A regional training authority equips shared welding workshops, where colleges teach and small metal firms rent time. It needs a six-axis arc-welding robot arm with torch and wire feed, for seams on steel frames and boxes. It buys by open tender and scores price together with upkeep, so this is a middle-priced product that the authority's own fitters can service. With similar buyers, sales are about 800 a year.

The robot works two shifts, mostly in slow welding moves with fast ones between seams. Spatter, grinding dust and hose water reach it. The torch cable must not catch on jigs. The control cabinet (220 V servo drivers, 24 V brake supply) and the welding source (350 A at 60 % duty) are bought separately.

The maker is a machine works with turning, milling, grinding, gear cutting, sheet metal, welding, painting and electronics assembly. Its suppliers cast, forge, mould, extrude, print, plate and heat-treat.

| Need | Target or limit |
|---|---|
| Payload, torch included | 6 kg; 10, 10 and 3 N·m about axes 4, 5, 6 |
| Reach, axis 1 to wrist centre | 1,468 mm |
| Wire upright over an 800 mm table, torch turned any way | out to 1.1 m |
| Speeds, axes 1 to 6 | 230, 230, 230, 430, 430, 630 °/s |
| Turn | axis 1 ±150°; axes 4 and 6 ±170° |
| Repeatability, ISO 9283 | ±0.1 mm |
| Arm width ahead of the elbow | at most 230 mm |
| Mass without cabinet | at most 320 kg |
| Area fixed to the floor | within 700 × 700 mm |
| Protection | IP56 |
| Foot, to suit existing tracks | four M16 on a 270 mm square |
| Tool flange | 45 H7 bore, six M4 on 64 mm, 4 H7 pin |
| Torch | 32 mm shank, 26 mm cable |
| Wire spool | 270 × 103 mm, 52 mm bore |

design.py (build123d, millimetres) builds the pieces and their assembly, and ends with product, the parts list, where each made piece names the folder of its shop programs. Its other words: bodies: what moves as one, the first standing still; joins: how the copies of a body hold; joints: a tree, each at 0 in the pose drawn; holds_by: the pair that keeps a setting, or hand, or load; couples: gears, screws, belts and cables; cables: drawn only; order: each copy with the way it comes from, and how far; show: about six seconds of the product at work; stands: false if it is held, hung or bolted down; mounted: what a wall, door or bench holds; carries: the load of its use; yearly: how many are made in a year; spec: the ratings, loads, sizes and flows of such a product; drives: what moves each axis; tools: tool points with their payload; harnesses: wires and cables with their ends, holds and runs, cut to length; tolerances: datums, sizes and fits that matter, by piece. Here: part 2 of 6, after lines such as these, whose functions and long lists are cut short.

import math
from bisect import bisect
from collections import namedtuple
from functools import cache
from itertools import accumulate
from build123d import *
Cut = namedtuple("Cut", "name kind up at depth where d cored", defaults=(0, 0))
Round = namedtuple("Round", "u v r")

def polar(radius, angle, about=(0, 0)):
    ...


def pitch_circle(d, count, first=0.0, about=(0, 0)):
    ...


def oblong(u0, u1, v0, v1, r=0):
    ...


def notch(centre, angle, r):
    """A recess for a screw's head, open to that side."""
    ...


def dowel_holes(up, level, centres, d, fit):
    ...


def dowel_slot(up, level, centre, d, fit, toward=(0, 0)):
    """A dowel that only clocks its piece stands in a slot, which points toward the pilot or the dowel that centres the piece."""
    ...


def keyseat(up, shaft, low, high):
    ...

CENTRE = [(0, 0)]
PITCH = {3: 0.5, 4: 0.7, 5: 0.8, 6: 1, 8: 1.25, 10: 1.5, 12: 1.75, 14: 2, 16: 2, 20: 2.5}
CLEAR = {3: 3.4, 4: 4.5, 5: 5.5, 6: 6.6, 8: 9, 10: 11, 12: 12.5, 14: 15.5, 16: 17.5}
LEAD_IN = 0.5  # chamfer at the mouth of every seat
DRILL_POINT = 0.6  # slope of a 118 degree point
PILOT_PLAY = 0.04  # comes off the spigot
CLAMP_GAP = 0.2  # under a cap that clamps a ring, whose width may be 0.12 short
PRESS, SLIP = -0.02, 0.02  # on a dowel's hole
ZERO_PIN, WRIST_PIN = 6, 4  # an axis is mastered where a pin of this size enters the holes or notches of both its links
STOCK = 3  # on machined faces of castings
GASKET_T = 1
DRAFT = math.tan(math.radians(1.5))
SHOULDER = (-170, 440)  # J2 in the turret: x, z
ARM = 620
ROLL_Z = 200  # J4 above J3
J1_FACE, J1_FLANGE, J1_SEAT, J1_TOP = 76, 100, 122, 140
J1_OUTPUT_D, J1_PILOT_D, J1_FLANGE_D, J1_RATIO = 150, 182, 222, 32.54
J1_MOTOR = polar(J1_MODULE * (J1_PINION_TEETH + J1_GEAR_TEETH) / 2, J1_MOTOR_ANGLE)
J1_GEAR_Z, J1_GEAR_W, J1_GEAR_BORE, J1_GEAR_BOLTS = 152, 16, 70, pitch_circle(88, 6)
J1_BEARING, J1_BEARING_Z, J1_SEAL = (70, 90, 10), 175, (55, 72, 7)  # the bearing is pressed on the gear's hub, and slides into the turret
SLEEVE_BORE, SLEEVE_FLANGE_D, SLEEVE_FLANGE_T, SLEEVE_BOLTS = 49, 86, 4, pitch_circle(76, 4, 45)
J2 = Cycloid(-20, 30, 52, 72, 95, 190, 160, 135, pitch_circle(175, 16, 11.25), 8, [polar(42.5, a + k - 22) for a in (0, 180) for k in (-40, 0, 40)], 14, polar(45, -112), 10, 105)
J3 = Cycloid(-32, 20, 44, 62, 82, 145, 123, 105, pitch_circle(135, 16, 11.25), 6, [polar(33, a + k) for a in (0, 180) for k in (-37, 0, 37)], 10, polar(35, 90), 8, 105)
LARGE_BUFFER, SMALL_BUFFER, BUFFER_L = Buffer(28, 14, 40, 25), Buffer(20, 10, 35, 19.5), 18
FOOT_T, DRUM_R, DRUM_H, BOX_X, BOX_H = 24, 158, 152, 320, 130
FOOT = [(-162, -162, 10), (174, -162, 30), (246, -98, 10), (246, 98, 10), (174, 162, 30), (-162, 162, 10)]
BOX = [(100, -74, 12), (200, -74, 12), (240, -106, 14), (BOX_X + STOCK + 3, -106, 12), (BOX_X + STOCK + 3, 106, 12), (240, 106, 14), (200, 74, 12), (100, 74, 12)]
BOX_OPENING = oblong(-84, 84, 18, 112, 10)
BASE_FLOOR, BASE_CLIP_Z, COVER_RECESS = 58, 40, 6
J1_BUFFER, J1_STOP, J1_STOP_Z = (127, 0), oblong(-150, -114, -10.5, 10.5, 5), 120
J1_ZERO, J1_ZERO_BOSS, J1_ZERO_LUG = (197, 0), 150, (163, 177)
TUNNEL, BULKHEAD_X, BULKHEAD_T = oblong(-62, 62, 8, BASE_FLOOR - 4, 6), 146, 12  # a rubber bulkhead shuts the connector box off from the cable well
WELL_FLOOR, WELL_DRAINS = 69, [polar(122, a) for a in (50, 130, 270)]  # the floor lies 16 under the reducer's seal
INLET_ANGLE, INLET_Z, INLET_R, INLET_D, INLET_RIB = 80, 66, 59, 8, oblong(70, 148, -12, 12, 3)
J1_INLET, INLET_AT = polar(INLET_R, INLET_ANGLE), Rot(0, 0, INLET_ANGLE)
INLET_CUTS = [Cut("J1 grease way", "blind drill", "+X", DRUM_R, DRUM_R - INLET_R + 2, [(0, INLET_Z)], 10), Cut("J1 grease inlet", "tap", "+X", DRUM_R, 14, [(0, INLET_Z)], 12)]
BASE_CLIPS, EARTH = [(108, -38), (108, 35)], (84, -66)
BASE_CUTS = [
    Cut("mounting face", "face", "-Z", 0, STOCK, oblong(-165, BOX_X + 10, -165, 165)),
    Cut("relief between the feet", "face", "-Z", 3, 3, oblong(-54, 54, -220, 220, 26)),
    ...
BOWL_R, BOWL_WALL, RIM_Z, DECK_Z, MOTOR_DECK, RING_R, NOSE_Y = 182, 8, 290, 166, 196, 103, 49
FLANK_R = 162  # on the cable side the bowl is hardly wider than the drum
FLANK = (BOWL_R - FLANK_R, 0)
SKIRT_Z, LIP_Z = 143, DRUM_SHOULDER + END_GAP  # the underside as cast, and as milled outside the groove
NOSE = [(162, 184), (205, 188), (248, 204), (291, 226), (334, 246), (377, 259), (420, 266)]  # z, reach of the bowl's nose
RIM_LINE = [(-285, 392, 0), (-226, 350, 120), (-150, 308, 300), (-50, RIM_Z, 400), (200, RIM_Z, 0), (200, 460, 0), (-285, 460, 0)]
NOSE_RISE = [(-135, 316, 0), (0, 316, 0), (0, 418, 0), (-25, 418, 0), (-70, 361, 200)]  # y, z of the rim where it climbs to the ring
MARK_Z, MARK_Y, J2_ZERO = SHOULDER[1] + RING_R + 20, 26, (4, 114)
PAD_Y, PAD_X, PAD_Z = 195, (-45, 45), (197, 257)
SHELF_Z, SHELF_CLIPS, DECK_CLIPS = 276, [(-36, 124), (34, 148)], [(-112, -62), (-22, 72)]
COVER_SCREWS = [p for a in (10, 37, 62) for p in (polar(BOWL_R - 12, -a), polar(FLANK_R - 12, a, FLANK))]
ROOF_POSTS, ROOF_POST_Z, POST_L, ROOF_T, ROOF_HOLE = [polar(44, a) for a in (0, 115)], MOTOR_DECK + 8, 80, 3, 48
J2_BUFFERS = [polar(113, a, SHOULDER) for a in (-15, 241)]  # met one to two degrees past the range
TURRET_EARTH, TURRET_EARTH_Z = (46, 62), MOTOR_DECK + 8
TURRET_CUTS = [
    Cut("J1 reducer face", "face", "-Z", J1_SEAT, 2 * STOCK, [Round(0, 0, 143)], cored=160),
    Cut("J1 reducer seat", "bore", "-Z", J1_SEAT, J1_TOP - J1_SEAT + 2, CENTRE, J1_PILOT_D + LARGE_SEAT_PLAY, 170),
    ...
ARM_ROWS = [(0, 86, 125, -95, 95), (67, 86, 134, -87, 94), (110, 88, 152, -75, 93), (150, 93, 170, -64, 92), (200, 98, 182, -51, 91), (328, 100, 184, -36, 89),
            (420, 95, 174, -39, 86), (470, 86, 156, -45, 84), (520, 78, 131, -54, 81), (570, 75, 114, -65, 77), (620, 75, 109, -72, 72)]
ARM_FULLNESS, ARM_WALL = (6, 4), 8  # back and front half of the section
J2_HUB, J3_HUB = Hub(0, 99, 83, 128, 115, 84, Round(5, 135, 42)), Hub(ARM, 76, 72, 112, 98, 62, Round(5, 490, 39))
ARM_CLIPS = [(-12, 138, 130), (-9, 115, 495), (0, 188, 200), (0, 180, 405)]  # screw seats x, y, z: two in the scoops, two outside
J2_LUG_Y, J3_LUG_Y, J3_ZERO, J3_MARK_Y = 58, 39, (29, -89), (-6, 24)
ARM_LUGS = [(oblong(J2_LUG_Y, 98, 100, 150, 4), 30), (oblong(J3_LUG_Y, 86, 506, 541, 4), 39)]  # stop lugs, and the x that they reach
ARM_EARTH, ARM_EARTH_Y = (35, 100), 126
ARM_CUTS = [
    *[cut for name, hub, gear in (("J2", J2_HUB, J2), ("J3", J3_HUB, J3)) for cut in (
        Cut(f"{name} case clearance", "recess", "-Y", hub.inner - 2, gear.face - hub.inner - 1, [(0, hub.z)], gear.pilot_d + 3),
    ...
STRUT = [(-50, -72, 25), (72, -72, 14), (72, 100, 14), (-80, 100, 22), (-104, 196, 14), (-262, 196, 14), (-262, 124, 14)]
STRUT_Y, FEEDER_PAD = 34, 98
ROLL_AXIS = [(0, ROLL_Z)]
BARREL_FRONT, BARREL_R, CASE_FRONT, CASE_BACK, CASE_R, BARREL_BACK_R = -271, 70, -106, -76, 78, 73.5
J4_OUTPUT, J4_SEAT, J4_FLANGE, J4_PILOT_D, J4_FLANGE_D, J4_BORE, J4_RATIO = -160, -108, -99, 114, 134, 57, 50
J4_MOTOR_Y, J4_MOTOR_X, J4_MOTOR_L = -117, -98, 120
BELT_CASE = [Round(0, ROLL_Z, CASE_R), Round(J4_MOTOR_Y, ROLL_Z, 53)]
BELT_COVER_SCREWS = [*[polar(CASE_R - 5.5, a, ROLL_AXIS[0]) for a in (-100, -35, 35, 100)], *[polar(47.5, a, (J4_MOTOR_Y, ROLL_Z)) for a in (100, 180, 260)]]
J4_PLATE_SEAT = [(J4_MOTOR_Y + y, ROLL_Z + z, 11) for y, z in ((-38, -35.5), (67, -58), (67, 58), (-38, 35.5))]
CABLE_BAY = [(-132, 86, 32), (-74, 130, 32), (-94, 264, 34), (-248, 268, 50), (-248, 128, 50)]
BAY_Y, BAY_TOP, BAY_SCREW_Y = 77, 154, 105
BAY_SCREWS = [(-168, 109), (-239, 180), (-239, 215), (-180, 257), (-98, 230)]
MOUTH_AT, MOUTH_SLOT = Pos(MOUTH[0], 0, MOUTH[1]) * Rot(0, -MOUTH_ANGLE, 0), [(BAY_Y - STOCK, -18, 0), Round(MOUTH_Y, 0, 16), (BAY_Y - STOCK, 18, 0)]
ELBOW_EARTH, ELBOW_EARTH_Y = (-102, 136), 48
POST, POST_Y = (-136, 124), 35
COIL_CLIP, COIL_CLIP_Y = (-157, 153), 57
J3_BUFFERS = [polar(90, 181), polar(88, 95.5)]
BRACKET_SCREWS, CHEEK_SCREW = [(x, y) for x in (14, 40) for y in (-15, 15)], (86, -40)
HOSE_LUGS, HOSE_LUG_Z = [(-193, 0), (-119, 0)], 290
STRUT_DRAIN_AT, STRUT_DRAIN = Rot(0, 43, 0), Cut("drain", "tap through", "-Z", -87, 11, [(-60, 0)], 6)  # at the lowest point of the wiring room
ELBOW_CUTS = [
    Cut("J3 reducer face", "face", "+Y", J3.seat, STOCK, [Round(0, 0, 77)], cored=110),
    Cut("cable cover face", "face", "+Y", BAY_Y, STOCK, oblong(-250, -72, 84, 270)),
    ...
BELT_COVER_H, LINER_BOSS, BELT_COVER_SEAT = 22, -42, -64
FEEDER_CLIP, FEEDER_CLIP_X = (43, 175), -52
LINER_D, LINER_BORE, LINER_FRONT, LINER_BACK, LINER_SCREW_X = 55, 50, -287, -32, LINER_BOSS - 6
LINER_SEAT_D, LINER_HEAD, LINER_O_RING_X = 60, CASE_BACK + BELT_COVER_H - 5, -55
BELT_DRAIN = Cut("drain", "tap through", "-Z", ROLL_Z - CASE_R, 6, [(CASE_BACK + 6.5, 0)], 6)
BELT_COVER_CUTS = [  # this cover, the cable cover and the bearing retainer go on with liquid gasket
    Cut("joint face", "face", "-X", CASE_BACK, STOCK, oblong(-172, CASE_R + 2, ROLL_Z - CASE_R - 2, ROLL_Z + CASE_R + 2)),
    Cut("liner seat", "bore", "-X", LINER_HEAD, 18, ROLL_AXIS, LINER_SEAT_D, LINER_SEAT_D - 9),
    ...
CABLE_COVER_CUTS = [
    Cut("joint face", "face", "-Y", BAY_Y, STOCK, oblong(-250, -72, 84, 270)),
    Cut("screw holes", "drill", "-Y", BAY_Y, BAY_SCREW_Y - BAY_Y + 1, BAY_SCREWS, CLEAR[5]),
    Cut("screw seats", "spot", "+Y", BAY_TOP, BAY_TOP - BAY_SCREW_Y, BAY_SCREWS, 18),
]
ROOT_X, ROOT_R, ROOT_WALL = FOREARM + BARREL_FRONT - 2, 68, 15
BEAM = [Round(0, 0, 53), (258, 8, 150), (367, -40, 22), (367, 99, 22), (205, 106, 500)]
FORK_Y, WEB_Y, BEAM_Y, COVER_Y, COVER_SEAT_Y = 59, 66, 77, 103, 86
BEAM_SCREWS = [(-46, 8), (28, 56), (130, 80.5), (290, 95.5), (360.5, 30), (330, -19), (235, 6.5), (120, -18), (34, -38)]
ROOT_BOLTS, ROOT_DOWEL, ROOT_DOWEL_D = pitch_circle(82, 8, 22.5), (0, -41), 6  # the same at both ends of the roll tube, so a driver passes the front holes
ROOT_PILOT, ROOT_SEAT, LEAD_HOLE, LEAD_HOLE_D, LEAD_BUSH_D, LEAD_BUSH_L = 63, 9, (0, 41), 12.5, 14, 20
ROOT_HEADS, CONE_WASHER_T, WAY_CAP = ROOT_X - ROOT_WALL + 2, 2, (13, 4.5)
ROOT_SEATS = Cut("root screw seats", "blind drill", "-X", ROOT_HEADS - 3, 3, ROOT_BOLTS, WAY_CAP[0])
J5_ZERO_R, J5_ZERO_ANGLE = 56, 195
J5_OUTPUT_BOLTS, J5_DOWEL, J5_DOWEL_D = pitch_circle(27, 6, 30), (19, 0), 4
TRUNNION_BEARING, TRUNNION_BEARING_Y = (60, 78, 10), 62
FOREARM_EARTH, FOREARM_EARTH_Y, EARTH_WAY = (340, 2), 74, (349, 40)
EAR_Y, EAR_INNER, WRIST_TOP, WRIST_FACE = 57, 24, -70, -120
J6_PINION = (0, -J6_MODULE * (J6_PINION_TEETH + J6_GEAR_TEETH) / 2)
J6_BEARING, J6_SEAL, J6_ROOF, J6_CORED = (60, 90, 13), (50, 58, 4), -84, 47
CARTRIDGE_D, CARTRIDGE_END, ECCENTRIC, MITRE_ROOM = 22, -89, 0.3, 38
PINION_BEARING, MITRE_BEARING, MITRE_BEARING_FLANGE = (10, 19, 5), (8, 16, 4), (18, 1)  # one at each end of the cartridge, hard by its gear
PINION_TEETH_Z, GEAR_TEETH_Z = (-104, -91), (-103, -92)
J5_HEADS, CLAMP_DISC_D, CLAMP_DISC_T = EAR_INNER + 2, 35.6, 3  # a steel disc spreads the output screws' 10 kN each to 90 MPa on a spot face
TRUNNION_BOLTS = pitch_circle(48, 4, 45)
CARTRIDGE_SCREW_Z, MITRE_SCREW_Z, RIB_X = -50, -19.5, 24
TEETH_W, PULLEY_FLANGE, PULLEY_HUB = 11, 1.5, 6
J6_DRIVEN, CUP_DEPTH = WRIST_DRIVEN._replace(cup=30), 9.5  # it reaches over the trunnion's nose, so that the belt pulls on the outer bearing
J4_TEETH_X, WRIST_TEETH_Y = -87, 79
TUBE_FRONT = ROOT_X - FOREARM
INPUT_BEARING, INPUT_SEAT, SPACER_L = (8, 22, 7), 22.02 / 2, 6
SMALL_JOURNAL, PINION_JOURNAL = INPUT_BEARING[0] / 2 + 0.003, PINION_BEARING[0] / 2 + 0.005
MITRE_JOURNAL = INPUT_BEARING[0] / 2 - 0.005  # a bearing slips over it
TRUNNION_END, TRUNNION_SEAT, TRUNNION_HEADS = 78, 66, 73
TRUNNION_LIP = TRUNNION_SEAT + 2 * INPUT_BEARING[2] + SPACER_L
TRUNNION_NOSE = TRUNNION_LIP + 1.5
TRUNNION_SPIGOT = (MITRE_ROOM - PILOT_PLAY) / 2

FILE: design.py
TRUNNION_OUT = [(TRUNNION_SPIGOT - 0.5, EAR_Y - 3), (TRUNNION_SPIGOT, EAR_Y - 2.5), (TRUNNION_SPIGOT, EAR_Y), (29.5, EAR_Y), (30.005, EAR_Y + 1), (30.005, TRUNNION_END - 0.5), (29.5, TRUNNION_END),
                (14, TRUNNION_END), (14, TRUNNION_NOSE - 0.5), (13.5, TRUNNION_NOSE)]
TRUNNION_IN = [(9, TRUNNION_NOSE), (9, TRUNNION_LIP), (INPUT_SEAT, TRUNNION_LIP), (INPUT_SEAT, TRUNNION_SEAT + 0.5), (11.5, TRUNNION_SEAT), (16.5, TRUNNION_SEAT), (16.5, EAR_Y - 3)]
INPUT_COLLAR, INPUT_END = WRIST_TEETH_Y + CUP_DEPTH, WRIST_TEETH_Y + TEETH_W + PULLEY_FLANGE + PULLEY_HUB
INPUT_OUT = [(3.5, 52), (MITRE_JOURNAL, 52.5), (MITRE_JOURNAL, TRUNNION_SEAT), (SMALL_JOURNAL, TRUNNION_SEAT), (SMALL_JOURNAL, TRUNNION_LIP),
             (5.5, TRUNNION_LIP), (5.5, INPUT_COLLAR), (4, INPUT_COLLAR), (4, INPUT_END - 0.5), (3.5, INPUT_END)]
MITRE_MODULE, MITRE_TEETH, MITRE_BORE, MITRE_BACK, SHIM = 1.25, 20, INPUT_BEARING[0], 23, (8.1, 10, 0.5)
MITRE_CLOCK = 90 / MITRE_TEETH  # from a tooth to the key
MITRE_KEY_Z, MITRE_KEY_L, PULLEY_KEY_Z, PULLEY_KEY_L = 10.5, 12, INPUT_COLLAR + 0.5, 8
MITRE_SEAT = -MITRE_BACK - SHIM[2]
MITRE_BEARING_Z, CARTRIDGE_TOP = MITRE_SEAT - MITRE_BEARING[2], MITRE_SEAT - MITRE_BEARING_FLANGE[1]  # the flange takes the mitre's thrust
CARTRIDGE_R, CARTRIDGE_FLAT = CARTRIDGE_D / 2 - 0.01, 1.5
CARTRIDGE_OUT = [(CARTRIDGE_R - 0.35, CARTRIDGE_END), (CARTRIDGE_R, CARTRIDGE_END + 2), (CARTRIDGE_R, CARTRIDGE_TOP - 0.3), (CARTRIDGE_R - 0.3, CARTRIDGE_TOP)]
PINION_OUT = [(9.5, PINION_TEETH_Z[0]), (9.5, PINION_TEETH_Z[1]), (6.25, PINION_TEETH_Z[1]), (6.25, CARTRIDGE_END), (PINION_JOURNAL, CARTRIDGE_END), (PINION_JOURNAL, CARTRIDGE_END + 6),
              (4.9, CARTRIDGE_END + 7), (4.9, MITRE_BEARING_Z), (SMALL_JOURNAL, MITRE_BEARING_Z), (SMALL_JOURNAL, MITRE_SEAT), (MITRE_JOURNAL, MITRE_SEAT), (MITRE_JOURNAL, -9.5), (3.5, -9)]
CLAMP_DISC_OUT = [(CLAMP_DISC_D / 2 - 0.2, 0), (CLAMP_DISC_D / 2, 0.2), (CLAMP_DISC_D / 2, CLAMP_DISC_T - 0.2), (CLAMP_DISC_D / 2 - 0.2, CLAMP_DISC_T)]
CONE_WASHER_OUT = [*[(r, DRILL_POINT * (r - ROOT_SEATS.d / 2)) for r in (3.8, 6.3)], (6.3, CONE_WASHER_T)]
CONE_WASHER_IN = [(CLEAR[6] / 2, CONE_WASHER_T), (CLEAR[6] / 2, CONE_WASHER_OUT[0][1])]
J6_BORE, GEAR_END, GEAR_SHOULDER, FLANGE_Z = 45, -116, WRIST_FACE + J6_BEARING[2], -134
GEAR_OUT = [(29.5, GEAR_END), (30.005, GEAR_END + 1), (30.005, GEAR_SHOULDER), (32.5, GEAR_SHOULDER), (32.5, GEAR_TEETH_Z[0]), (35, GEAR_TEETH_Z[0]), (35, GEAR_TEETH_Z[1]),
            (J6_SEAL[0] / 2, GEAR_TEETH_Z[1]), (J6_SEAL[0] / 2, -74.5), (J6_SEAL[0] / 2 - 0.6, -73)]
GEAR_IN = [(J6_BORE / 2 + 0.8, -73), (J6_BORE / 2, -74.5), (J6_BORE / 2, GEAR_END)]
FLANGE_OUT = [(36.5, FLANGE_Z), (37, FLANGE_Z + 0.5), (37, WRIST_FACE), (29.99, WRIST_FACE), (29.99, GEAR_END - CLAMP_GAP - 0.5), (29.5, GEAR_END - CLAMP_GAP)]
FLANGE_IN = [(J6_BORE / 2, GEAR_END - CLAMP_GAP), (J6_BORE / 2, FLANGE_Z + 0.3), (J6_BORE / 2 + 0.3, FLANGE_Z)]
FLANGE_BOLTS, FLANGE_HEADS = pitch_circle(53, 6, 30), -126
TOOL_BOLTS, TOOL_PIN, TOOL_PIN_D, TOOL_PIN_L = pitch_circle(64, 6), polar(32, 105), 4, 14  # the tool face of a hollow wrist: bore 45 H7, 6 x M4 10 deep, pin hole 4 H7
RETAINER_T, RETAINER_BORE, J6_ZERO = 4, 78, notch((0, 37), 90, WRIST_PIN / 2)
INSULATOR_T, CLAMP_RING_T, CLAMP_RING_BORE, BUSH_PLAY = 3, 4, 44, 0.2
ADAPTER_TOP, ADAPTER_END, ADAPTER_FLAT = FLANGE_Z - INSULATOR_T, -157, -33
# The live adapter lies between two insulators, and a bush runs through all three round each screw. The bushes carry no load:
# the screws, at 1.6 N m and 2 kN each, bear on a steel ring, which presses less than 15 MPa on the laminate.
TORCH_BUSH = (4.1, 6, ADAPTER_TOP - ADAPTER_END + 2 * INSULATOR_T - BUSH_PLAY)  # bore, outside, length
CLAMP_RING_Z = ADAPTER_END - INSULATOR_T
RING_OUT, RING_IN = [(37, CLAMP_RING_Z), (37, ADAPTER_END)], [(18, ADAPTER_END), (18, CLAMP_RING_Z)]
DISC_SPIGOT = (J6_BORE - PILOT_PLAY) / 2
DISC_OUT = [(DISC_SPIGOT - 0.5, ADAPTER_TOP - 3), (DISC_SPIGOT, ADAPTER_TOP - 2.5), (DISC_SPIGOT, ADAPTER_TOP), (37, ADAPTER_TOP), (37, FLANGE_Z),
            (DISC_SPIGOT, FLANGE_Z), (DISC_SPIGOT, FLANGE_Z + 2.5), (DISC_SPIGOT - 0.5, FLANGE_Z + 3)]
DISC_IN = [(18, FLANGE_Z + 3), (18, ADAPTER_TOP - 3)]
ADAPTER_OUT = [(36, ADAPTER_END), (37, ADAPTER_END + 1), (37, ADAPTER_TOP - 0.3), (36.7, ADAPTER_TOP)]
ADAPTER_IN = [(J6_BORE / 2 + 0.3, ADAPTER_TOP), (J6_BORE / 2, ADAPTER_TOP - 0.3), (J6_BORE / 2, ADAPTER_TOP - 3.3), (18, ADAPTER_TOP - 3.3), (18, ADAPTER_END)]
HOLDER_SCREWS = [(-8, -143.5), (8, -151.5)]
HOLDER_DOWELS, HOLDER_DOWEL_D = [(9, -142), (-9, -152)], 4
SLEEVE_CUTS = [Cut("screw holes", "drill", "-Z", J1_FACE - SLEEVE_FLANGE_T, SLEEVE_FLANGE_T, SLEEVE_BOLTS, CLEAR[4])]
J1_GEAR_CUTS = [Cut("screw holes", "drill", "+Z", J1_GEAR_W, J1_GEAR_W, J1_GEAR_BOLTS, CLEAR[5])]
LINER_HOLE = Cut("set screw", "drill", "+Y", LINER_SEAT_D / 2, (LINER_SEAT_D - LINER_BORE) / 2, [(0, LINER_SCREW_X)], 6.2)
TUBE_CUTS = [
    Cut("forearm screws", "tap through", "-Z", TUBE_FRONT, 26, ROOT_BOLTS, 6),
    Cut("lead way", "drill", "-Z", TUBE_FRONT, 26, [LEAD_HOLE], LEAD_HOLE_D),
    Cut("lead bush seat", "spot", "-Z", TUBE_FRONT, LEAD_BUSH_L, [LEAD_HOLE], LEAD_BUSH_D),
    dowel_holes("-Z", TUBE_FRONT, [ROOT_DOWEL], ROOT_DOWEL_D, PRESS),
    Cut("reducer screws", "drill", "+Z", J4_OUTPUT, 8, ROOT_BOLTS, CLEAR[5]),
    dowel_holes("+Z", J4_OUTPUT, [ROOT_DOWEL], ROOT_DOWEL_D, PRESS)._replace(depth=9),
]
INPUT_CUTS = [keyseat("+X", MITRE_BORE, MITRE_KEY_Z - J6_PINION[1], MITRE_KEY_Z - J6_PINION[1] + MITRE_KEY_L), keyseat("+X", J6_DRIVEN.bore, PULLEY_KEY_Z, INPUT_END + 2)]
PINION_CUTS = [keyseat("-Y", MITRE_BORE, -MITRE_KEY_Z - MITRE_KEY_L, -MITRE_KEY_Z)]
CLAMP_DISC_HOLES = Cut("screw holes", "drill", "+Z", CLAMP_DISC_T, CLAMP_DISC_T, J5_OUTPUT_BOLTS, 5.3)
CARTRIDGE_CUTS = [
    Cut("eccentric way", "drill", "-Z", CARTRIDGE_END, CARTRIDGE_TOP - CARTRIDGE_END, [(-ECCENTRIC, 0)], MITRE_BEARING[1] - 0.5),
    Cut("mitre bearing seat", "finish bore", "-Z", CARTRIDGE_END, CARTRIDGE_TOP - CARTRIDGE_END + 0.3, [(-ECCENTRIC, 0)], MITRE_BEARING[1] + SLIP),
    Cut("pinion bearing seat", "bore", "-Z", CARTRIDGE_END, PINION_BEARING[2] + 0.5, [(-ECCENTRIC, 0)], PINION_BEARING[1], MITRE_BEARING[1]),
    Cut("flat", "pocket", "-X", -CARTRIDGE_R, CARTRIDGE_FLAT, oblong(-12, 12, CARTRIDGE_SCREW_Z - 2.1, CARTRIDGE_SCREW_Z + 2.1, 2)),
]
TRUNNION_PLUG = (0, -J6_PINION[1] - MITRE_SCREW_Z)
TRUNNION_CUTS = [
    Cut("screw holes", "drill", "+Z", TRUNNION_END, TRUNNION_END - EAR_Y, TRUNNION_BOLTS, CLEAR[4]),
    Cut("screw seats", "spot", "+Z", TRUNNION_END, TRUNNION_END - TRUNNION_HEADS, TRUNNION_BOLTS, 8),
    Cut("plugged way to the mitre gear's screw", "tap through", "+X", 30, 14, [TRUNNION_PLUG], 6),
]
J6_GEAR_CUTS = [Cut("flange screws", "tap", "-Z", GEAR_END, 8, FLANGE_BOLTS, 3)]
FLANGE_CUTS = [
    Cut("screw holes", "drill", "-Z", FLANGE_Z, GEAR_END - FLANGE_Z, FLANGE_BOLTS, CLEAR[3]),
    Cut("screw seats", "spot", "-Z", FLANGE_Z, FLANGE_HEADS - FLANGE_Z, FLANGE_BOLTS, 6),
    Cut("tool screws", "tap", "-Z", FLANGE_Z, 10, TOOL_BOLTS, 4),
    Cut("tool pin", "ream", "-Z", FLANGE_Z, 6, [TOOL_PIN], TOOL_PIN_D + SLIP / 2),
    Cut("J6 zero notch", "pocket", "-Z", FLANGE_Z, WRIST_FACE - FLANGE_Z - 1, J6_ZERO),
]
DISC_CUTS = [Cut("bush holes", "drill", "+Z", FLANGE_Z, INSULATOR_T, TOOL_BOLTS, TORCH_BUSH[1] + 0.1), Cut("pin hole", "drill", "+Z", FLANGE_Z, INSULATOR_T, [TOOL_PIN], TOOL_PIN_D + 0.1)]
RING_HOLES = DISC_CUTS[0]._replace(at=ADAPTER_END)
ADAPTER_CUTS = [
    Cut("bush holes", "drill", "+Z", ADAPTER_TOP, ADAPTER_TOP - ADAPTER_END, TOOL_BOLTS, TORCH_BUSH[1] + 0.1),
    Cut("tool pin", "ream", "+Z", ADAPTER_TOP, 6, [TOOL_PIN], TOOL_PIN_D + SLIP / 2),
    Cut("flat", "face", "-Y", ADAPTER_FLAT, 4, oblong(-20, 20, ADAPTER_END - 1, ADAPTER_TOP + 1)),
    Cut("holder screws", "tap", "-Y", ADAPTER_FLAT, 11.5, HOLDER_SCREWS, 5),
    dowel_holes("-Y", ADAPTER_FLAT, HOLDER_DOWELS, HOLDER_DOWEL_D, PRESS),
]

# ---------------------------------------------------------------- torch
HOLDER_X, HOLDER_T, HOLDER_TOP, CLAMP_Z, CLAMP_Y, TORCH_D = 21, 10, -138, (-249, -217), 30, 32
HOLDER_RELIEF = ADAPTER_FLAT - 5  # the live holder keeps this far from the earthed clamp ring
HOLDER_BACK = HOLDER_RELIEF - HOLDER_T
TORCH_TOP, TORCH_KEY = -152, 6  # the torch's key stops in a notch under the clamp
CLAMP_SCREW = (23, sum(CLAMP_Z) / 2)
HOLDER_CUTS = [
    Cut("step", "face", "+Y", ADAPTER_FLAT, CLAMP_Y - ADAPTER_FLAT, oblong(-115, 115, CLAMP_Z[1], HOLDER_TOP + 12, 41)),
    Cut("relief", "pocket", "+Y", ADAPTER_FLAT, ADAPTER_FLAT - HOLDER_RELIEF, oblong(-HOLDER_X - 11, HOLDER_X + 11, ADAPTER_END - 20, ADAPTER_END + 1, 10)),
    Cut("screw holes", "drill", "+Y", ADAPTER_FLAT, ADAPTER_FLAT - HOLDER_BACK, HOLDER_SCREWS, CLEAR[5]),
    dowel_holes("+Y", ADAPTER_FLAT, HOLDER_DOWELS[:1], HOLDER_DOWEL_D, SLIP / 2),
    dowel_slot("+Y", ADAPTER_FLAT, HOLDER_DOWELS[1], HOLDER_DOWEL_D, SLIP / 2, HOLDER_DOWELS[0]),
    Cut("torch seat", "bore", "-Z", CLAMP_Z[0], CLAMP_Z[1] - CLAMP_Z[0] + 1, CENTRE, TORCH_D),
    Cut("key notch", "pocket", "-Z", CLAMP_Z[0], TORCH_KEY, oblong(-TORCH_KEY / 2, TORCH_KEY / 2, -23, -12, 2.5)),
    Cut("clamp screw", "tap through", "+X", HOLDER_X, 2 * HOLDER_X, [CLAMP_SCREW], 5),
    Cut("clamp screw clearance", "spot", "+X", HOLDER_X, HOLDER_X, [CLAMP_SCREW], CLEAR[5]),
    Cut("slit", "pocket", "+Y", CLAMP_Y, 14.5, oblong(-1.7, 1.7, CLAMP_Z[0] - 4, CLAMP_Z[1] + 4, 1.6)),
]
SENSOR_END, NECK_START, NECK_STRAIGHT, NECK_R, NECK_ANGLE, NECK_OUT, NECK_D, NOZZLE_L = -335, -380, 35, 90, 24, 32, 17, 82
NECK_TURN = -82  # the way in which the neck bends, about J6

# ---------------------------------------------------------------- connector plate and battery board; places are y, z
PANEL, PANEL_T = oblong(-103, 103, 2, BOX_H - 2, 6), 4
PANEL_IN, PANEL_OUT = BOX_X + GASKET_T, BOX_X + GASKET_T + PANEL_T
ROBOT_SOCKET, WELD_SOCKET, GAS_INLET, FEEDER_SOCKET = (-54, 65), (56, 90), (18, 92), (-10, 92)
ROBOT_SOCKET_SCREWS = [(ROBOT_SOCKET[0] + y, ROBOT_SOCKET[1] + z) for y in (-16, 16) for z in (-51.5, 51.5)]  # size 16B housing: holes 32 x 103, cut-out 35 x 86
WELD_SOCKET_SCREWS = pitch_circle(40, 2, 0, WELD_SOCKET)
BOARD, BOARD_AT, BOARD_T, BOARD_SPACER = (84, 40), (28, 44), 1.6, 12
BOARD_HOLES = [(x, y) for x in (-38, 38) for y in (-15, 15)]
CELL_HOLDER = (0, -9)
CELL_HOLDER_HOLES = [(CELL_HOLDER[0] + s * 23.25, CELL_HOLDER[1] - s * 6) for s in (-1, 1)]
BOARD_POSTS = [(BOARD_AT[0] + x, BOARD_AT[1] + y) for x, y in BOARD_HOLES]
HATCH, HATCH_WINDOW = (oblong(BOARD_AT[0] - y, BOARD_AT[0] + y, BOARD_AT[1] - z, BOARD_AT[1] + z, r) for y, z, r in ((55, 27, 5), (43, 21, 2)))  # the board comes out on it
HATCH_IN, HATCH_T = PANEL_OUT + GASKET_T, 3
HATCH_SCREWS = [(BOARD_AT[0] + y, BOARD_AT[1] + z) for y in (-49, 49) for z in (-14, 14)]
HATCH_TAPS = Cut("board spacers", "tap through", "+X", HATCH_IN + HATCH_T, HATCH_T, BOARD_POSTS, 3)
EARTH_BAR, EARTH_BAR_SIZE, EARTH_WAYS, EARTH_PITCH = (-28, 65), (9, 88, 9), 12, 6
EARTH_BAR_SCREWS = [(EARTH_BAR[0], EARTH_BAR[1] + z) for z in (-40, 40)]
PANEL_TAPS = Cut("socket, hatch and earth bar screws", "tap through", "+X", PANEL_OUT, PANEL_T, ROBOT_SOCKET_SCREWS + WELD_SOCKET_SCREWS + HATCH_SCREWS + EARTH_BAR_SCREWS, 4)
SHEET = 2  # covers
GROMMET_D = 28

# ---------------------------------------------------------------- feeder, spool and conduit
FEEDER_BRACKET_T, FEEDER_BEND_R = 4, 4
FEEDER_Z, FEEDER_MOTOR = FEEDER_PAD + FEEDER_BRACKET_T, (128, 187)
FEEDER_TOP = [(-14, -28, 6), (256, -28, 6), (256, 34, 6), (-14, 34, 6)]
CHEEK_X, CHEEK_HOLES = (76, 234), [(88, 78), (200, 78)]
FEEDER_SCREWS = [(x, y) for x in (92, 206) for y in (-14, 20)]
FEEDER_FOOT, FEEDER_FOOT_Z, CREEPAGE = (56, 222, -28, 30), FEEDER_Z + INSULATOR_T, 3  # the feeder is live, and stands on a plate that reaches past its foot
FEEDER_BUSH, FEEDER_WASHER, BUSH_HOLE = (6.1, 8, FEEDER_BRACKET_T + 2 * INSULATOR_T - BUSH_PLAY), (6.6, 22, 2), 8.2
WASHER_OUT, WASHER_IN = [(13, 0), (13, INSULATOR_T)], [(BUSH_HOLE / 2, INSULATOR_T), (BUSH_HOLE / 2, 0)]
INSULATOR_HOLES = Cut("bush holes", "drill", "+Z", FEEDER_FOOT_Z, INSULATOR_T, FEEDER_SCREWS, BUSH_HOLE)
FEEDER_OUTLET, FEEDER_INLET, WELD_TERMINAL = -24, 212, (20, 140)
FEEDER_PLUG, FEEDER_GAS = (136, 44, 132), (136, 22, 132)
FEEDER_MOTOR_SCREWS, ARM_PIVOTS = pitch_circle(118, 4, 45, FEEDER_MOTOR), [(100, 244), (156, 244)]
FEED_ROLLS = [(FEEDER_MOTOR[0] + x, ROLL_Z + z) for x in (-23, 23) for z in (-17.2, 17.2)]
SPOOL, SPOOL_D, SPOOL_W, SPOOL_BORE = (230, 347), 270, 103, 52
SPOOL_BRACKET_T, SPOOL_BEND_R = 6, 8
SPOOL_Y = -PAD_Y - SPOOL_BRACKET_T
MAST_X, MAST_TOP, MAST_REACH = (276, 370), 542, -305
SPOOL_PLATE = [(-60, 178, 14), (135, 178, 30), (MAST_X[1], 400, 60), (MAST_X[1], MAST_TOP - SPOOL_BRACKET_T - SPOOL_BEND_R, 0),
               (MAST_X[0], MAST_TOP - SPOOL_BRACKET_T - SPOOL_BEND_R, 0), (MAST_X[0], 452, 20), (100, 276, 30), (-60, 276, 14)]
GUARD_R, GUARD_H, GUARD_T, GUARD_OPEN = 164, 116, 2.2, (-11, 78)  # the guard is open between these angles
GUARD_NOTCH = [(*polar(100, GUARD_OPEN[0]), 12), (*polar(260, GUARD_OPEN[0]), 12), (*polar(260, GUARD_OPEN[1]), 12), (*polar(100, GUARD_OPEN[1]), 12)]
GUARD_HOLES = Cut("screw holes", "drill", "+Z", GUARD_T, GUARD_T, pitch_circle(56, 4), CLEAR[6])
HUB_SCREWS = [(SPOOL[0] + x, SPOOL[1] + z) for x, z in GUARD_HOLES.where]
HUB_FACE = 17  # of the spool, from the bracket
CONDUIT, CONDUIT_STUDS = (325, -268), {"spool": 15, "feeder": 10}
CONDUIT_TAP = Cut("conduit nipple", "tap through", "+Z", MAST_TOP, SPOOL_BRACKET_T, [CONDUIT], 16)
SPOOL_END = [(0, 0, 0), (4, 0, 106), (14, 0, 188), (32, 0, 244), (44, 0, 264)]  # centre lines of the conduit's bend guards
FEEDER_END = [(0, 0, 0), (-3, 0, 80), (4, 0, 160), (20, 0, 240)]
HANGING_EYE, EYE_HOLE, EYE_D = [(26, 216, 2), (62, 216, 6), (53, 254, 2), (40, 254, 2)], (47, 229), 14
CONDUIT_LOOP = [((490, -225, 885), (1, 0.35, 0.25)), ((815, -150, 975), (0, 0.3, 1)), ((610, -60, 1180), (-1, 0.25, 0.65))]

# ---------------------------------------------------------------- harness
LUG_T, LOCK_WASHER = 0.8, (6.4, 11, 0.7)
BASE_BUNDLE, ARM_BUNDLE, WELD_BUNDLE, LEAD_BUNDLE, COIL_BUNDLE, CAP_BUNDLE, CLIP_T, CLIP_W = 15, 12, 18, 7, 10, 8.5, 2, 14
ROOF_WAYS = {BASE_BUNDLE: (-8, -8), WELD_BUNDLE: (7, 7)}


def clip_centre(bundle):
    """Where a P-clip holds its bundle, from its screw's seat."""
    return 0, bundle / 2 + 8, bundle / 2 + CLIP_T


BULKHEAD_HOLES = {bundle: (y - math.copysign(clip_centre(bundle)[1], y), BASE_CLIP_Z - clip_centre(bundle)[2]) for bundle, (_, y) in zip((BASE_BUNDLE, WELD_BUNDLE), BASE_CLIPS)}


# ================================================================ sketching and machining helpers
def spot(up, level, u=0.0, v=0.0):
    """The point at that level of the axis named in up, with u and v on the two other axes."""
    return Vector({"X": (level, u, v), "Y": (u, level, v), "Z": (u, v, level)}[up[-1]])


def way(up):
    return spot(up, -1 if up[0] == "-" else 1)


def seat(up, level, u=0.0, v=0.0):
    """A place whose z points along up."""
    return Plane(spot(up, level, u, v), x_dir=spot(up, 0, 1, 0), z_dir=way(up)).location


def headings(circles):
    """The direction of the tangent from each circle to the next; a hollow curve has a negative radius."""
    return [math.atan2(b[1] - a[1], b[0] - a[0]) - math.asin((b[2] - a[2]) / math.dist(a[:2], b[:2])) for a, b in zip(circles, circles[1:] + circles[:1])]


def arcs(nodes, inset=0.0):
    """An outline as (start, middle, end, signed radius) for each node; straight lines join them."""
    if len(nodes) == 1:
        u, v, r = nodes[0]
        return [(*[polar(r - inset, a + k, (u, v)) for k in (0, 90, 180)], r - inset) for a in (0, 180)]
    heads, out = headings([n if isinstance(n, Round) else (n[0], n[1], 0) for n in nodes]), []
    for node, before, after in zip(nodes, heads[-1:] + heads, heads):
        u, v, r = node
        turn = (after - before) % math.tau
        if not isinstance(node, Round):
            turn = math.remainder(turn, math.tau)
            r = math.copysign(r, turn)
            u, v = polar(r / math.cos(turn / 2), math.degrees(before + turn / 2) + 90, (u, v))
        out.append((*[polar(r - inset, math.degrees(before + turn * f) - 90, (u, v)) for f in (0, 0.5, 1)], r - inset))
    return out


def outline(nodes, up="Z", level=0.0, inset=0.0):
    if len(nodes) == 1:
        return Wire.make_circle(nodes[0].r - inset, Plane(seat(up[-1], level, *nodes[0][:2])))
    parts, edges = arcs(nodes, inset), []
    for (*points, r), following in zip(parts, parts[1:] + parts[:1]):
        if r:
            edges.append(Edge.make_three_point_arc(*[spot(up, level, *p) for p in points]))
        edges.append(Edge.make_line(spot(up, level, *points[2]), spot(up, level, *following[0])))
    return Wire(edges)


def sketch(nodes, up="Z", level=0.0, inset=0.0):
    return Face(outline(nodes, up, level, inset))


def prism(nodes, up, low, high, inset=0.0):
    return Solid.extrude(sketch(nodes, up, low, inset), spot(up, high - low))


def rod(up, centre, d, low, high):
    return prism([Round(*centre, d / 2)], up, low, high)


def drafted(nodes, up, parting, *ends, inset=0.0, edge=0.0, slope=DRAFT):
    """A pad that narrows from the parting toward one end or two, where its edges are rounded."""
    pad = Solid.make_loft([outline(nodes, up, h, inset + slope * abs(h - parting)) for h in sorted((parting, *ends))], ruled=True)
    rims = [e for e in pad.edges() for h in ends if all(abs((e @ t).dot(spot(up, 1)) - h) < 1e-4 for t in (0, 0.5, 1))]
    return pad.fillet(edge, rims) if edge else pad


def boss(up, centre, d, root, top, edge=0.0):
    return drafted([Round(*centre, d / 2 + DRAFT * abs(top - root))], up, root, top, edge=edge)


def profile(points):
    """The half section of a round piece, from (radius, z) or (radius, z, fillet)."""
    return sketch([(*p, 0)[:3] for p in points], "Y")


def turned(points, up="Z", centre=(0, 0)):
    return seat(up[-1], 0, *centre) * Solid.revolve(profile(points), 360, Axis.Z)


def tap_drill(d):
    return round(d - PITCH[d] + 0.01, 1)


def ream_drill(d):
    return round(d - 0.2, 1)


def removed(cut):
    """The solids that a machined feature takes away."""
    sign, r, deep = -1 if cut.up[0] == "-" else 1, cut.d / 2, -cut.depth
    if cut.kind == "face":
        return [prism(cut.where, cut.up, cut.at, cut.at + sign * (cut.depth + 0.5))]
    if cut.kind in ("pocket", "slot"):
        return [prism(cut.where, cut.up, cut.at + sign * 0.5, cut.at + sign * deep)]
    side = [(r, 0.5), (r, deep), (0, deep)]
    if cut.kind in ("bore", "rough bore"):
        side = [(r + LEAD_IN + 0.5, 0.5), (r, -LEAD_IN), *side[1:]]
    elif cut.kind in ("tap", "ream"):
        core, floor = (tap_drill(cut.d) / 2, deep - 2 * PITCH[cut.d]) if cut.kind == "tap" else (ream_drill(cut.d) / 2, deep - 1)
        side = [*side[:2], (core, deep), (core, floor), (0, floor - DRILL_POINT * core)]
    elif cut.kind == "blind drill":
        side = [*side[:2], (0, deep - DRILL_POINT * r)]
    elif cut.kind in ("drill", "tap through"):
        side = [(r, 0.5), (r, deep - 0.5), (0, deep - 0.5)]
    tool = turned(oblong(cut.cored / 2, r, deep, 0.5) if cut.kind == "ring" else [(0, 0.5), *side])
    return [seat(cut.up, cut.at, *p) * tool for p in cut.where]


def machine(*cuts):
    """Takes the features out of the part that is being built, one after the other."""
    for cut in cuts:
        add(removed(cut), mode=Mode.SUBTRACT)

def arm_section(z, y0, y1, x0, x1):
    """A section of the lower arm: two full ellipse halves that lean in from the parting at x = 0."""
    y, half, edges = (y0 + y1) / 2, (y1 - y0) / 2, []
    for high, power in zip((x1, x0), ARM_FULLNESS):
        lean = 1.3 * DRAFT * abs(high)
        turns = [k * math.pi / 400 for k in range(401)]
        rise = [abs(math.sin(t)) ** (2 / power) if 0 < k < 400 else 0 for k, t in enumerate(turns)]
        fine = [Vector(high * r, y + (half - lean * r) * math.copysign(abs(math.cos(t)) ** (2 / power), math.cos(t)), z) for t, r in zip(turns, rise)]
        run = [0, *accumulate((b - a).length for a, b in zip(fine, fine[1:]))]
        spots = [(bisect(run, s := run[-1] * k / 12) - 1, s) for k in range(1, 12)]
        points = [fine[0], *(fine[i] + (fine[i + 1] - fine[i]) * ((s - run[i]) / (run[i + 1] - run[i])) for i, s in spots), fine[-1]]
        ways = [Vector(s * high, -lean, 0).normalized() * (run[-1] / 12) for s in (1, -1)]
        edges.append(Edge.make_spline(points, ways, parameters=list(range(13)), scale=False))
    return Wire(edges)


def row_at(rows, z):
    """The row at z, on curves that pass through the given rows without overshoot."""
    rates = [[(v - u) / (b[0] - a[0]) for u, v in zip(a, b)] for a, b in zip(rows, rows[1:])]
    slopes = [rates[0], *([2 * p * q / (p + q) if p * q > 0 else 0 for p, q in zip(a, b)] for a, b in zip(rates, rates[1:])), rates[-1]]
    k = min(bisect([r[0] for r in rows], z), len(rows) - 1) - 1
    h = rows[k + 1][0] - rows[k][0]
    t = (z - rows[k][0]) / h
    return [(1 + 2 * t) * (1 - t) ** 2 * a + t * (1 - t) ** 2 * h * p + t * t * (3 - 2 * t) * b + t * t * (t - 1) * h * q
            for a, b, p, q in zip(rows[k], rows[k + 1], slopes[k], slopes[k + 1])]


def arm_loft(z0, z1, wall=0):
    rows = [row_at(ARM_ROWS, z0 + (z1 - z0) * k / 16) for k in range(17)]
    return Solid.make_loft([arm_section(z, y0 + wall, y1 - wall, x0 + wall, x1 - wall) for z, y0, y1, x0, x1 in rows])


def bowl_section(wall, flat, z, reach):
    """The turret's bowl: round behind, narrower on the cable side, and drawn forward into a nose that ends in a flat beside the lower arm."""
    r, side, plane = BOWL_R - wall, FLANK_R - wall, Plane.XY.offset(z)
    back = Edge.make_circle(r, plane, 270, 360)
    corner = Edge.make_circle(side, Plane((*FLANK, z)), 0, 90)
    flank = Edge.make_circle(side, plane, 90, 180 - math.degrees(math.asin(flat / side)))
    nose = Edge.make_ellipse(reach - 1.1 * wall, r, plane, 180 - math.degrees(math.asin(flat / r)), 270)
    return Wire([back, corner, Edge.make_line(corner @ 1, flank @ 0), flank, Edge.make_line(flank @ 1, nose @ 0), nose])


@cache
def bowl_loft(wall, flat):
    return Solid.make_loft([bowl_section(wall, flat, z, reach) for z, reach in NOSE])


# ================================================================ castings: the outer body with its stock, the cored rooms, the machined piece
@cache
def base_body():
    with BuildPart() as body:
        add(drafted(FOOT, "Z", -STOCK, FOOT_T, edge=3))
        revolve(profile([(0, 0), (DRUM_R + 1, 0), (DRUM_R - 2, DRUM_H + STOCK), (0, DRUM_H + STOCK)]), Axis.Z)
        fillet(body.edges(Select.NEW), 5)
        add(drafted(BOX, "Z", -STOCK, BOX_H, edge=6, slope=0.02))
        fillet(body.edges(Select.NEW), 5)
        add(turned([(0, 80), (86, 80, 3), (92, WELL_FLOOR, 5), (143, WELL_FLOOR, 8), (145.4, 160), (0, 160)]), mode=Mode.SUBTRACT)  # well for the reducer
        add(INLET_AT * drafted(INLET_RIB, "Z", 60, INLET_Z + 11, edge=2))
        add(drafted(J1_STOP, "Z", 60, J1_STOP_Z, edge=2))
        add(boss("Z", J1_ZERO, 15, BOX_H - 4, J1_ZERO_BOSS, edge=2))
        fillet(body.edges(Select.NEW), 2)
    return body.part


@cache
def base_rooms():
    with BuildPart() as room:
        revolve(profile([(0, -30), (131, -30), (133, -STOCK), (133, 24, 3), (147, 24, 5), (147, BASE_FLOOR - 2, 8), (46, BASE_FLOOR - 2, 3), (46, 80), (44, 105), (0, 105)]), Axis.Z)
        extrude(sketch(TUNNEL, "X", 90), 100, dir=(1, 0, 0))
        add(drafted([(168, -64, 8), (204, -64, 20), (243, -95, 8), (BOX_X - 16, -95, 8), (BOX_X - 16, 95, 8), (243, 95, 8), (204, 64, 20), (168, 64, 8)], "Z", 20, 8, BOX_H - 8, edge=4, slope=0.01))
        extrude(sketch(BOX_OPENING, "X", BOX_X - 30), 45, dir=(1, 0, 0))
        add([boss("Z", p, 20, BASE_FLOOR, BASE_CLIP_Z - 2) for p in (*BASE_CLIPS, EARTH)], mode=Mode.SUBTRACT)
    return [room.part]


def make_base():
    with BuildPart() as base:
        add(base_body())
        add(base_rooms(), mode=Mode.SUBTRACT)
        machine(*BASE_CUTS)
        with Locations(INLET_AT):
            machine(*INLET_CUTS)
    return base.part


@cache
def shoulder_upright():
    x, z = SHOULDER
    with BuildPart() as upright:
        add(turned([(0, J2.motor - STOCK), (RING_R - 0.6, J2.motor - STOCK, 7), (RING_R, 0), (RING_R - 1.4, J2.seat + STOCK, 4), (0, J2.seat + STOCK)], "Y", SHOULDER))
        extrude(sketch([(-170, 163, 0), (-118, 163, 0), (-115, 285, 0), (-90, 380, 0), (-235, 380, 0)], "Y", NOSE_Y - 13), 11, dir=(0, 1, 0))  # web under the ring
        add(drafted([(-128, 160, 4), (-112, 160, 4), (-108, 280, 80), (-74, 362, 20), (-70, 430, 4), (-100, 400, 4), (-122, 290, 90)], "Y", 0, -18, 44, edge=2))  # rear rib
        for p in J2_BUFFERS:
            add(boss("Y", p, LARGE_BUFFER.d + 1, 2, J2.seat + STOCK - 1))
        add(drafted(oblong(x + J2_ZERO[0] - 11, x + J2_ZERO[0] + 11, z + 90, MARK_Z + 0.4, 4), "Y", 0, MARK_Y, edge=2))  # zero mark
    return upright.part


@cache
def turret_body():
    with BuildPart() as skirt:
        revolve(profile([(0, SKIRT_Z - 3), (DRUM_R + 2, SKIRT_Z - 3), (BOWL_R - 1, NOSE[0][0] - 1), (BOWL_R - 1, 170), (0, 170)]), Axis.Z)
        extrude(Face(bowl_section(0.5, NOSE_Y - 1, 140, NOSE[0][1])), 40, dir=(0, 0, 1), mode=Mode.INTERSECT)
        add(drafted(oblong(-200, 200, SKIRT_Z, 200, 6), "Y", 0, -190, 190, slope=0.02), mode=Mode.INTERSECT)
    with BuildPart() as collar:
        add(rod("Z", (0, 0), J1_FLANGE_D + 4, 100, 160))
        add(drafted(oblong(105, 141.5, 100, 160, 2), "Y", 0, -14.5, 14.5))  # carries the J1 buffer
        add(drafted(oblong(-200, 200, J1_SEAT - 2 * STOCK, 200, 6), "Y", 0, -120, 120), mode=Mode.INTERSECT)
    with BuildPart() as body:
        add(bowl_loft(0, NOSE_Y))
        add(skirt.part)
        add(collar.part)
        add(boss("Z", J1_MOTOR, 76, 160, J1_SEAT + 6, edge=5))  # under the pinion
        add([drafted([Round(x, PAD_Z[0], 17), Round(x, PAD_Z[1], 17)], "Y", s * 140, s * (PAD_Y + STOCK)) for x in PAD_X for s in (-1, 1)])
        fillet(body.edges(Select.NEW), 5)
        add(drafted(oblong(BOWL_R - 7, BOWL_R + 24, *J1_ZERO_LUG, 3), "Y", 0, -11, 11, edge=2))  # zero mark
        add(shoulder_upright())
    return body.part


@cache
def turret_rooms():
    with BuildPart() as bowl:
        extrude(sketch(RIM_LINE, "Y", -200), 400, dir=(0, 1, 0))
        extrude(sketch(NOSE_RISE, "X", -300), 170, dir=(1, 0, 0), mode=Mode.SUBTRACT)
        add(bowl_loft(BOWL_WALL, NOSE_Y - 11))
        split(bisect_by=Plane.XY.offset(DECK_Z))
        extrude(sketch([(-240, SHELF_Z + 2, 0), (62, SHELF_Z + 2, 10), (66, 450, 0), (-240, 450, 0)], "Y", NOSE_Y + 0.5), 145, dir=(0, 1, 0))  # the cables leave here
        add(shoulder_upright(), mode=Mode.SUBTRACT)
        add(bowl_loft(0, NOSE_Y) & prism([(-290, 320, 0), (-240, 320, 0), (-200, 360, 0), (-200, 415, 0), (-290, 415, 0)], "Y", -17, 60), mode=Mode.SUBTRACT)  # the nose runs into the ring
        add(boss("Z", (0, 0), 200, 160, MOTOR_DECK + STOCK, edge=10), mode=Mode.SUBTRACT)  # gear case
        add(prism(oblong(-65, 65, J1_MOTOR[1] - 65, J1_MOTOR[1] + 65, 22), "Z", 160, MOTOR_DECK + STOCK), mode=Mode.SUBTRACT)
        add([rod("Z", p, 22, 160, SHELF_Z + 2.6) for p in SHELF_CLIPS], mode=Mode.SUBTRACT)
        add([boss("Z", p, 20, 160, MOTOR_DECK + 7) for p in DECK_CLIPS] + [boss("Z", TURRET_EARTH, 14, 190, TURRET_EARTH_Z + 2)], mode=Mode.SUBTRACT)
        add([boss("Z", p, 14, 190, ROOF_POST_Z + 2) for p in ROOF_POSTS], mode=Mode.SUBTRACT)
        add([turned([(0, RIM_Z - 30), (9, RIM_Z - 20), (9, RIM_Z), (0, RIM_Z)], "Z", p) for p in COVER_SCREWS], mode=Mode.SUBTRACT)
    gears = turned([(0, 85), (85, 88), (85, J1_BEARING_Z, 4), (41, J1_BEARING_Z), (41, 182), (25, 182), (25, MOTOR_DECK + 8), (0, MOTOR_DECK + 8)])
    grease = turned([(0, J2.motor - 10), (51, J2.motor - 10), (51, J2.motor + 24), (70, J2.motor + 24, 4), (70, 30), (76, 32), (76, 60), (74, 90), (0, 90)], "Y", SHOULDER)
    return [gears, grease, bowl.part]


def make_turret():
    with BuildPart() as turret:
        add(turret_body())
        for room in turret_rooms():
            add(room, mode=Mode.SUBTRACT)
        machine(*TURRET_CUTS)
    return turret.part


@cache
def lower_arm_body():
    with BuildPart() as body:
        add(arm_loft(0, ARM))
        for hub in (J2_HUB, J3_HUB):
            disc = turned([(0, hub.inner - 3), (hub.r, hub.inner - 3, 7), (hub.r, hub.outer, 6), (0, hub.outer + 4)], "Y", (0, hub.z))
            add(disc & drafted(oblong(hub.inner - 1.5, 200, hub.z - 120, hub.z + 120, 5), "X", 0, -110, 110, slope=0.02))
            fillet(body.edges(Select.NEW), 4)
        add([drafted(nodes, "X", 0, -4, back, edge=2) for nodes, back in ARM_LUGS])
        fillet(body.edges(Select.NEW), 2)
        add([boss("Y", (x, z), 20, y - 20, y + 2) for x, y, z in ARM_CLIPS[2:]])
    return body.part


@cache
def lower_arm_rooms():
    with BuildPart() as room:
        add(arm_loft(128, 518, ARM_WALL))
        for hub in (J2_HUB, J3_HUB):
            add(drafted([Round(0, hub.z, hub.dish + 2), hub.scoop], "Y", 215, hub.floor + 2, edge=5))
        add([boss("Y", (x, z), 18, 70, y + 2) for x, y, z in ARM_CLIPS[:2]], mode=Mode.SUBTRACT)
        add(boss("Y", ARM_EARTH, 14, 110, ARM_EARTH_Y + 2), mode=Mode.SUBTRACT)
        add([boss("Y", (x, z), 18, y, y - 19, edge=4) for x, y, z in ARM_CLIPS[2:]], mode=Mode.SUBTRACT)
    return [room.part]


def make_lower_arm():
    with BuildPart() as arm:
        add(lower_arm_body())
        add(lower_arm_rooms(), mode=Mode.SUBTRACT)
        machine(*ARM_CUTS)
    return arm.part


@cache
def elbow_housing_body():
    with BuildPart() as case:
        extrude(sketch(BELT_CASE, "X", CASE_FRONT - 10), 60, dir=(1, 0, 0))
        add(drafted(oblong(CASE_FRONT - 4, CASE_BACK + STOCK + 4, 100, 300, 8), "Y", 0, -180, 90), mode=Mode.INTERSECT)
    front = BARREL_FRONT - STOCK - 2
    with BuildPart() as body:
        add(turned([(0, -300), (BARREL_R, -300), (BARREL_R, -180, 40), (BARREL_BACK_R, -160, 40), (BARREL_BACK_R, -70), (0, -70)], "X", ROLL_AXIS[0]))
        add([drafted(oblong(x - 11, x + 11, 250, HOSE_LUG_Z, 5), "Y", 0, -13, 13, edge=3) for x, _ in HOSE_LUGS])  # lugs for the user's hoses
        fillet(body.edges(Select.NEW), 4)
        add(drafted(STRUT, "Y", 0, -STRUT_Y, STRUT_Y, edge=11))
        fillet(body.edges(Select.NEW), 8)
        add(drafted([(front, -100, 5), (100, -100, 5), (100, 112, 5), (-79, 112, 5), (-79, 300, 5), (front, 300, 5)], "Y", 0, -80, 80), mode=Mode.INTERSECT)
        add(drafted([Round(0, 0, 76)], "Y", 0, -20, J3.seat + STOCK))
        add(case.part)
        add(drafted(CABLE_BAY, "Y", 0, BAY_Y + STOCK, inset=-1))
        add(drafted([Round(60, CHEEK_SCREW[1], 14), Round(*CHEEK_SCREW, 11)], "Y", 0, -STRUT_Y, 8, edge=2))
        add(drafted(oblong(20, 52, -100, -60, 5), "Y", 0, *J3_MARK_Y, edge=3))  # zero mark
    return body.part


@cache
def elbow_housing_rooms():
    cored = J4_PILOT_D / 2 - STOCK
    with BuildPart() as room:
        add(drafted([(-92, -24, 8), (-72, 60, 8), (-92, 104, 8), (-114, 190, 8), (-240, 190, 8), (-240, 114, 8)], "Y", 0, 8 - STRUT_Y, STRUT_Y - 8, edge=6))
        add(drafted(CABLE_BAY, "Y", BAY_Y + STOCK, POST_Y + 2, BAY_Y + 35, inset=8, edge=4))
        add(turned([(0, -166), (BARREL_R + 1, -166), (BARREL_R + 1, -122), (CASE_R - 4, -114), (CASE_R - 4, -60), (0, -60)], "X", ROLL_AXIS[0]), mode=Mode.SUBTRACT)
        add(drafted(oblong(-224, -170, 124, 248, 14), "Y", 60, 0))
        add([rod("Y", p, 16, 30, BAY_Y + STOCK) for p in BAY_SCREWS], mode=Mode.SUBTRACT)
        add([rod("Y", COIL_CLIP, 16, 30, COIL_CLIP_Y + 2), rod("Y", ELBOW_EARTH, 14, 30, ELBOW_EARTH_Y + 2)], mode=Mode.SUBTRACT)
        add([boss("Y", p, d, 30, y, edge=4) for p, d, y in ((POST, 20, 10), (J3_BUFFERS[0], 24, 4))], mode=Mode.SUBTRACT)
        add(turned([(0, -312), (59, -310), (59, -250), (56, -248), (56, -232), (63, -224), (63, -165, 6), (60, -157), (60, -140), (cored, -138), (cored, J4_SEAT + STOCK),
                    (64, J4_SEAT + STOCK), (64, -40), (0, -38)], "X", ROLL_AXIS[0]))
        extrude(sketch(BELT_CASE, "X", J4_MOTOR_X + 2, 10), 50, dir=(1, 0, 0))
        extrude(sketch(J4_PLATE_SEAT, "X", J4_MOTOR_X + 2, -0.5), 50, dir=(1, 0, 0))
    grease = turned([(0, -62), (50, -62), (52, -STRUT_Y), (52, J3.back), (58, J3.back + 2), (58, J3.seat + STOCK), (56, 76), (0, 76)], "Y")
    return [room.part, grease]


def make_elbow_housing():
    with BuildPart() as elbow:
        add(elbow_housing_body())
        add(elbow_housing_rooms(), mode=Mode.SUBTRACT)
        machine(*ELBOW_CUTS)
        with Locations(STRUT_DRAIN_AT):
            machine(STRUT_DRAIN)
    return elbow.part


@cache
def j4_belt_cover_body():
    top = CASE_BACK + BELT_COVER_H
    with BuildPart() as body:
        add(drafted(BELT_CASE, "X", CASE_BACK - STOCK, top, edge=9, slope=0.06))
        add(boss("X", ROLL_AXIS[0], 76, top - 2, LINER_BOSS, edge=2))
        fillet(body.edges(Select.NEW), 2)
        add(boss("X", FEEDER_CLIP, 15, top - 2, FEEDER_CLIP_X + 2))
        add(boss("X", ROLL_AXIS[0], LINER_SEAT_D - 7, LINER_BOSS + 1, top - 5), mode=Mode.SUBTRACT)
    return body.part


def j4_belt_cover_room():
    with BuildPart() as room:
        add(drafted(BELT_CASE, "X", CASE_BACK - STOCK, CASE_BACK + BELT_COVER_H - 5, inset=5, edge=4, slope=0.06))
        add([boss("X", p, 15, CASE_BACK + BELT_COVER_H, CASE_BACK - 10) for p in BELT_COVER_SCREWS], mode=Mode.SUBTRACT)
        add(boss("X", FEEDER_CLIP, 14, FEEDER_CLIP_X, FEEDER_CLIP_X - 10), mode=Mode.SUBTRACT)
    return room.part


def make_j4_belt_cover():
    with BuildPart() as cover:
        add(j4_belt_cover_body())
        add(j4_belt_cover_room(), mode=Mode.SUBTRACT)
        machine(*BELT_COVER_CUTS, BELT_DRAIN)
    return cover.part


@cache
def cable_cover_room():
    with BuildPart() as room:
        add(drafted(CABLE_BAY, "Y", BAY_Y - STOCK, BAY_TOP - 5, inset=6, edge=21, slope=0.04))
        add([drafted([Round(*p, 14.5)], "Y", BAY_TOP, BAY_Y - 10) for p in BAY_SCREWS], mode=Mode.SUBTRACT)
        add(MOUTH_AT * prism(MOUTH_SLOT, "X", -12, 20))
    return room.part


@cache
def cable_cover_body():
    with BuildPart() as body:
        add(drafted(CABLE_BAY, "Y", BAY_Y - STOCK, BAY_TOP, inset=1, edge=26, slope=0.04))
        add(MOUTH_AT * drafted(oblong(-6, 50, -27, 27, 12), "Y", BAY_Y - STOCK, BAY_TOP - 2, edge=8))  # hood over the mouth
        fillet(body.edges(Select.NEW), 4)
    return body.part


def make_cable_cover():
    with BuildPart() as cover:
        add(cable_cover_body())
        add(cable_cover_room(), mode=Mode.SUBTRACT)
        machine(*CABLE_COVER_CUTS)
    return cover.part


def beam_tray(s, mouth, floor, inset, edge, slope):
    """The belt's room in a beam or its cover, which leaves a boss at each screw."""
    with BuildPart() as tray:
        add(drafted(BEAM, "Y", s * mouth, s * floor, inset=inset, edge=edge, slope=slope))
        add([boss("Y", p, 14, s * (2 * floor - mouth), s * (2 * mouth - floor)) for p in BEAM_SCREWS], mode=Mode.SUBTRACT)
    return tray.part


@cache
def forearm_body():
    side = BEAM_Y + STOCK
    with BuildPart() as body:
        loft([sketch(BEAM, "Y", y, inset) for y, inset in ((-side, 0.3), (-side / 2, -3), (0, -4.2), (side / 2, -3), (side, 0.3))])  # crowned back and belly
        root = turned([(0, 300), (40, 300), (ROOT_R, 346, 20), (ROOT_R, ROOT_X + 10), (0, ROOT_X + 10)], "X")
        add(root & drafted(oblong(250, ROOT_X + STOCK + 2, -90, 90, 5), "Y", 0, -80, 80))
        fillet(body.edges(Select.NEW), 3)
        add(Rot(0, -J5_ZERO_ANGLE, 0) * drafted(oblong(46, J5_ZERO_R + 2, -15, 15, 3), "Y", 4 - FORK_Y, 1 - side))  # zero mark
        add([beam_tray(s, side + 1, WEB_Y + 2, 6, 2, 0.03) for s in (-1, 1)], mode=Mode.SUBTRACT)
        add(boss("Y", (0, 0), 97, -WEB_Y, -TRUNNION_BEARING_Y - TRUNNION_BEARING[2] - 2))  # round the trunnion bearing
        add(boss("Y", FOREARM_EARTH, 14, WEB_Y, FOREARM_EARTH_Y + 2))
    return body.part
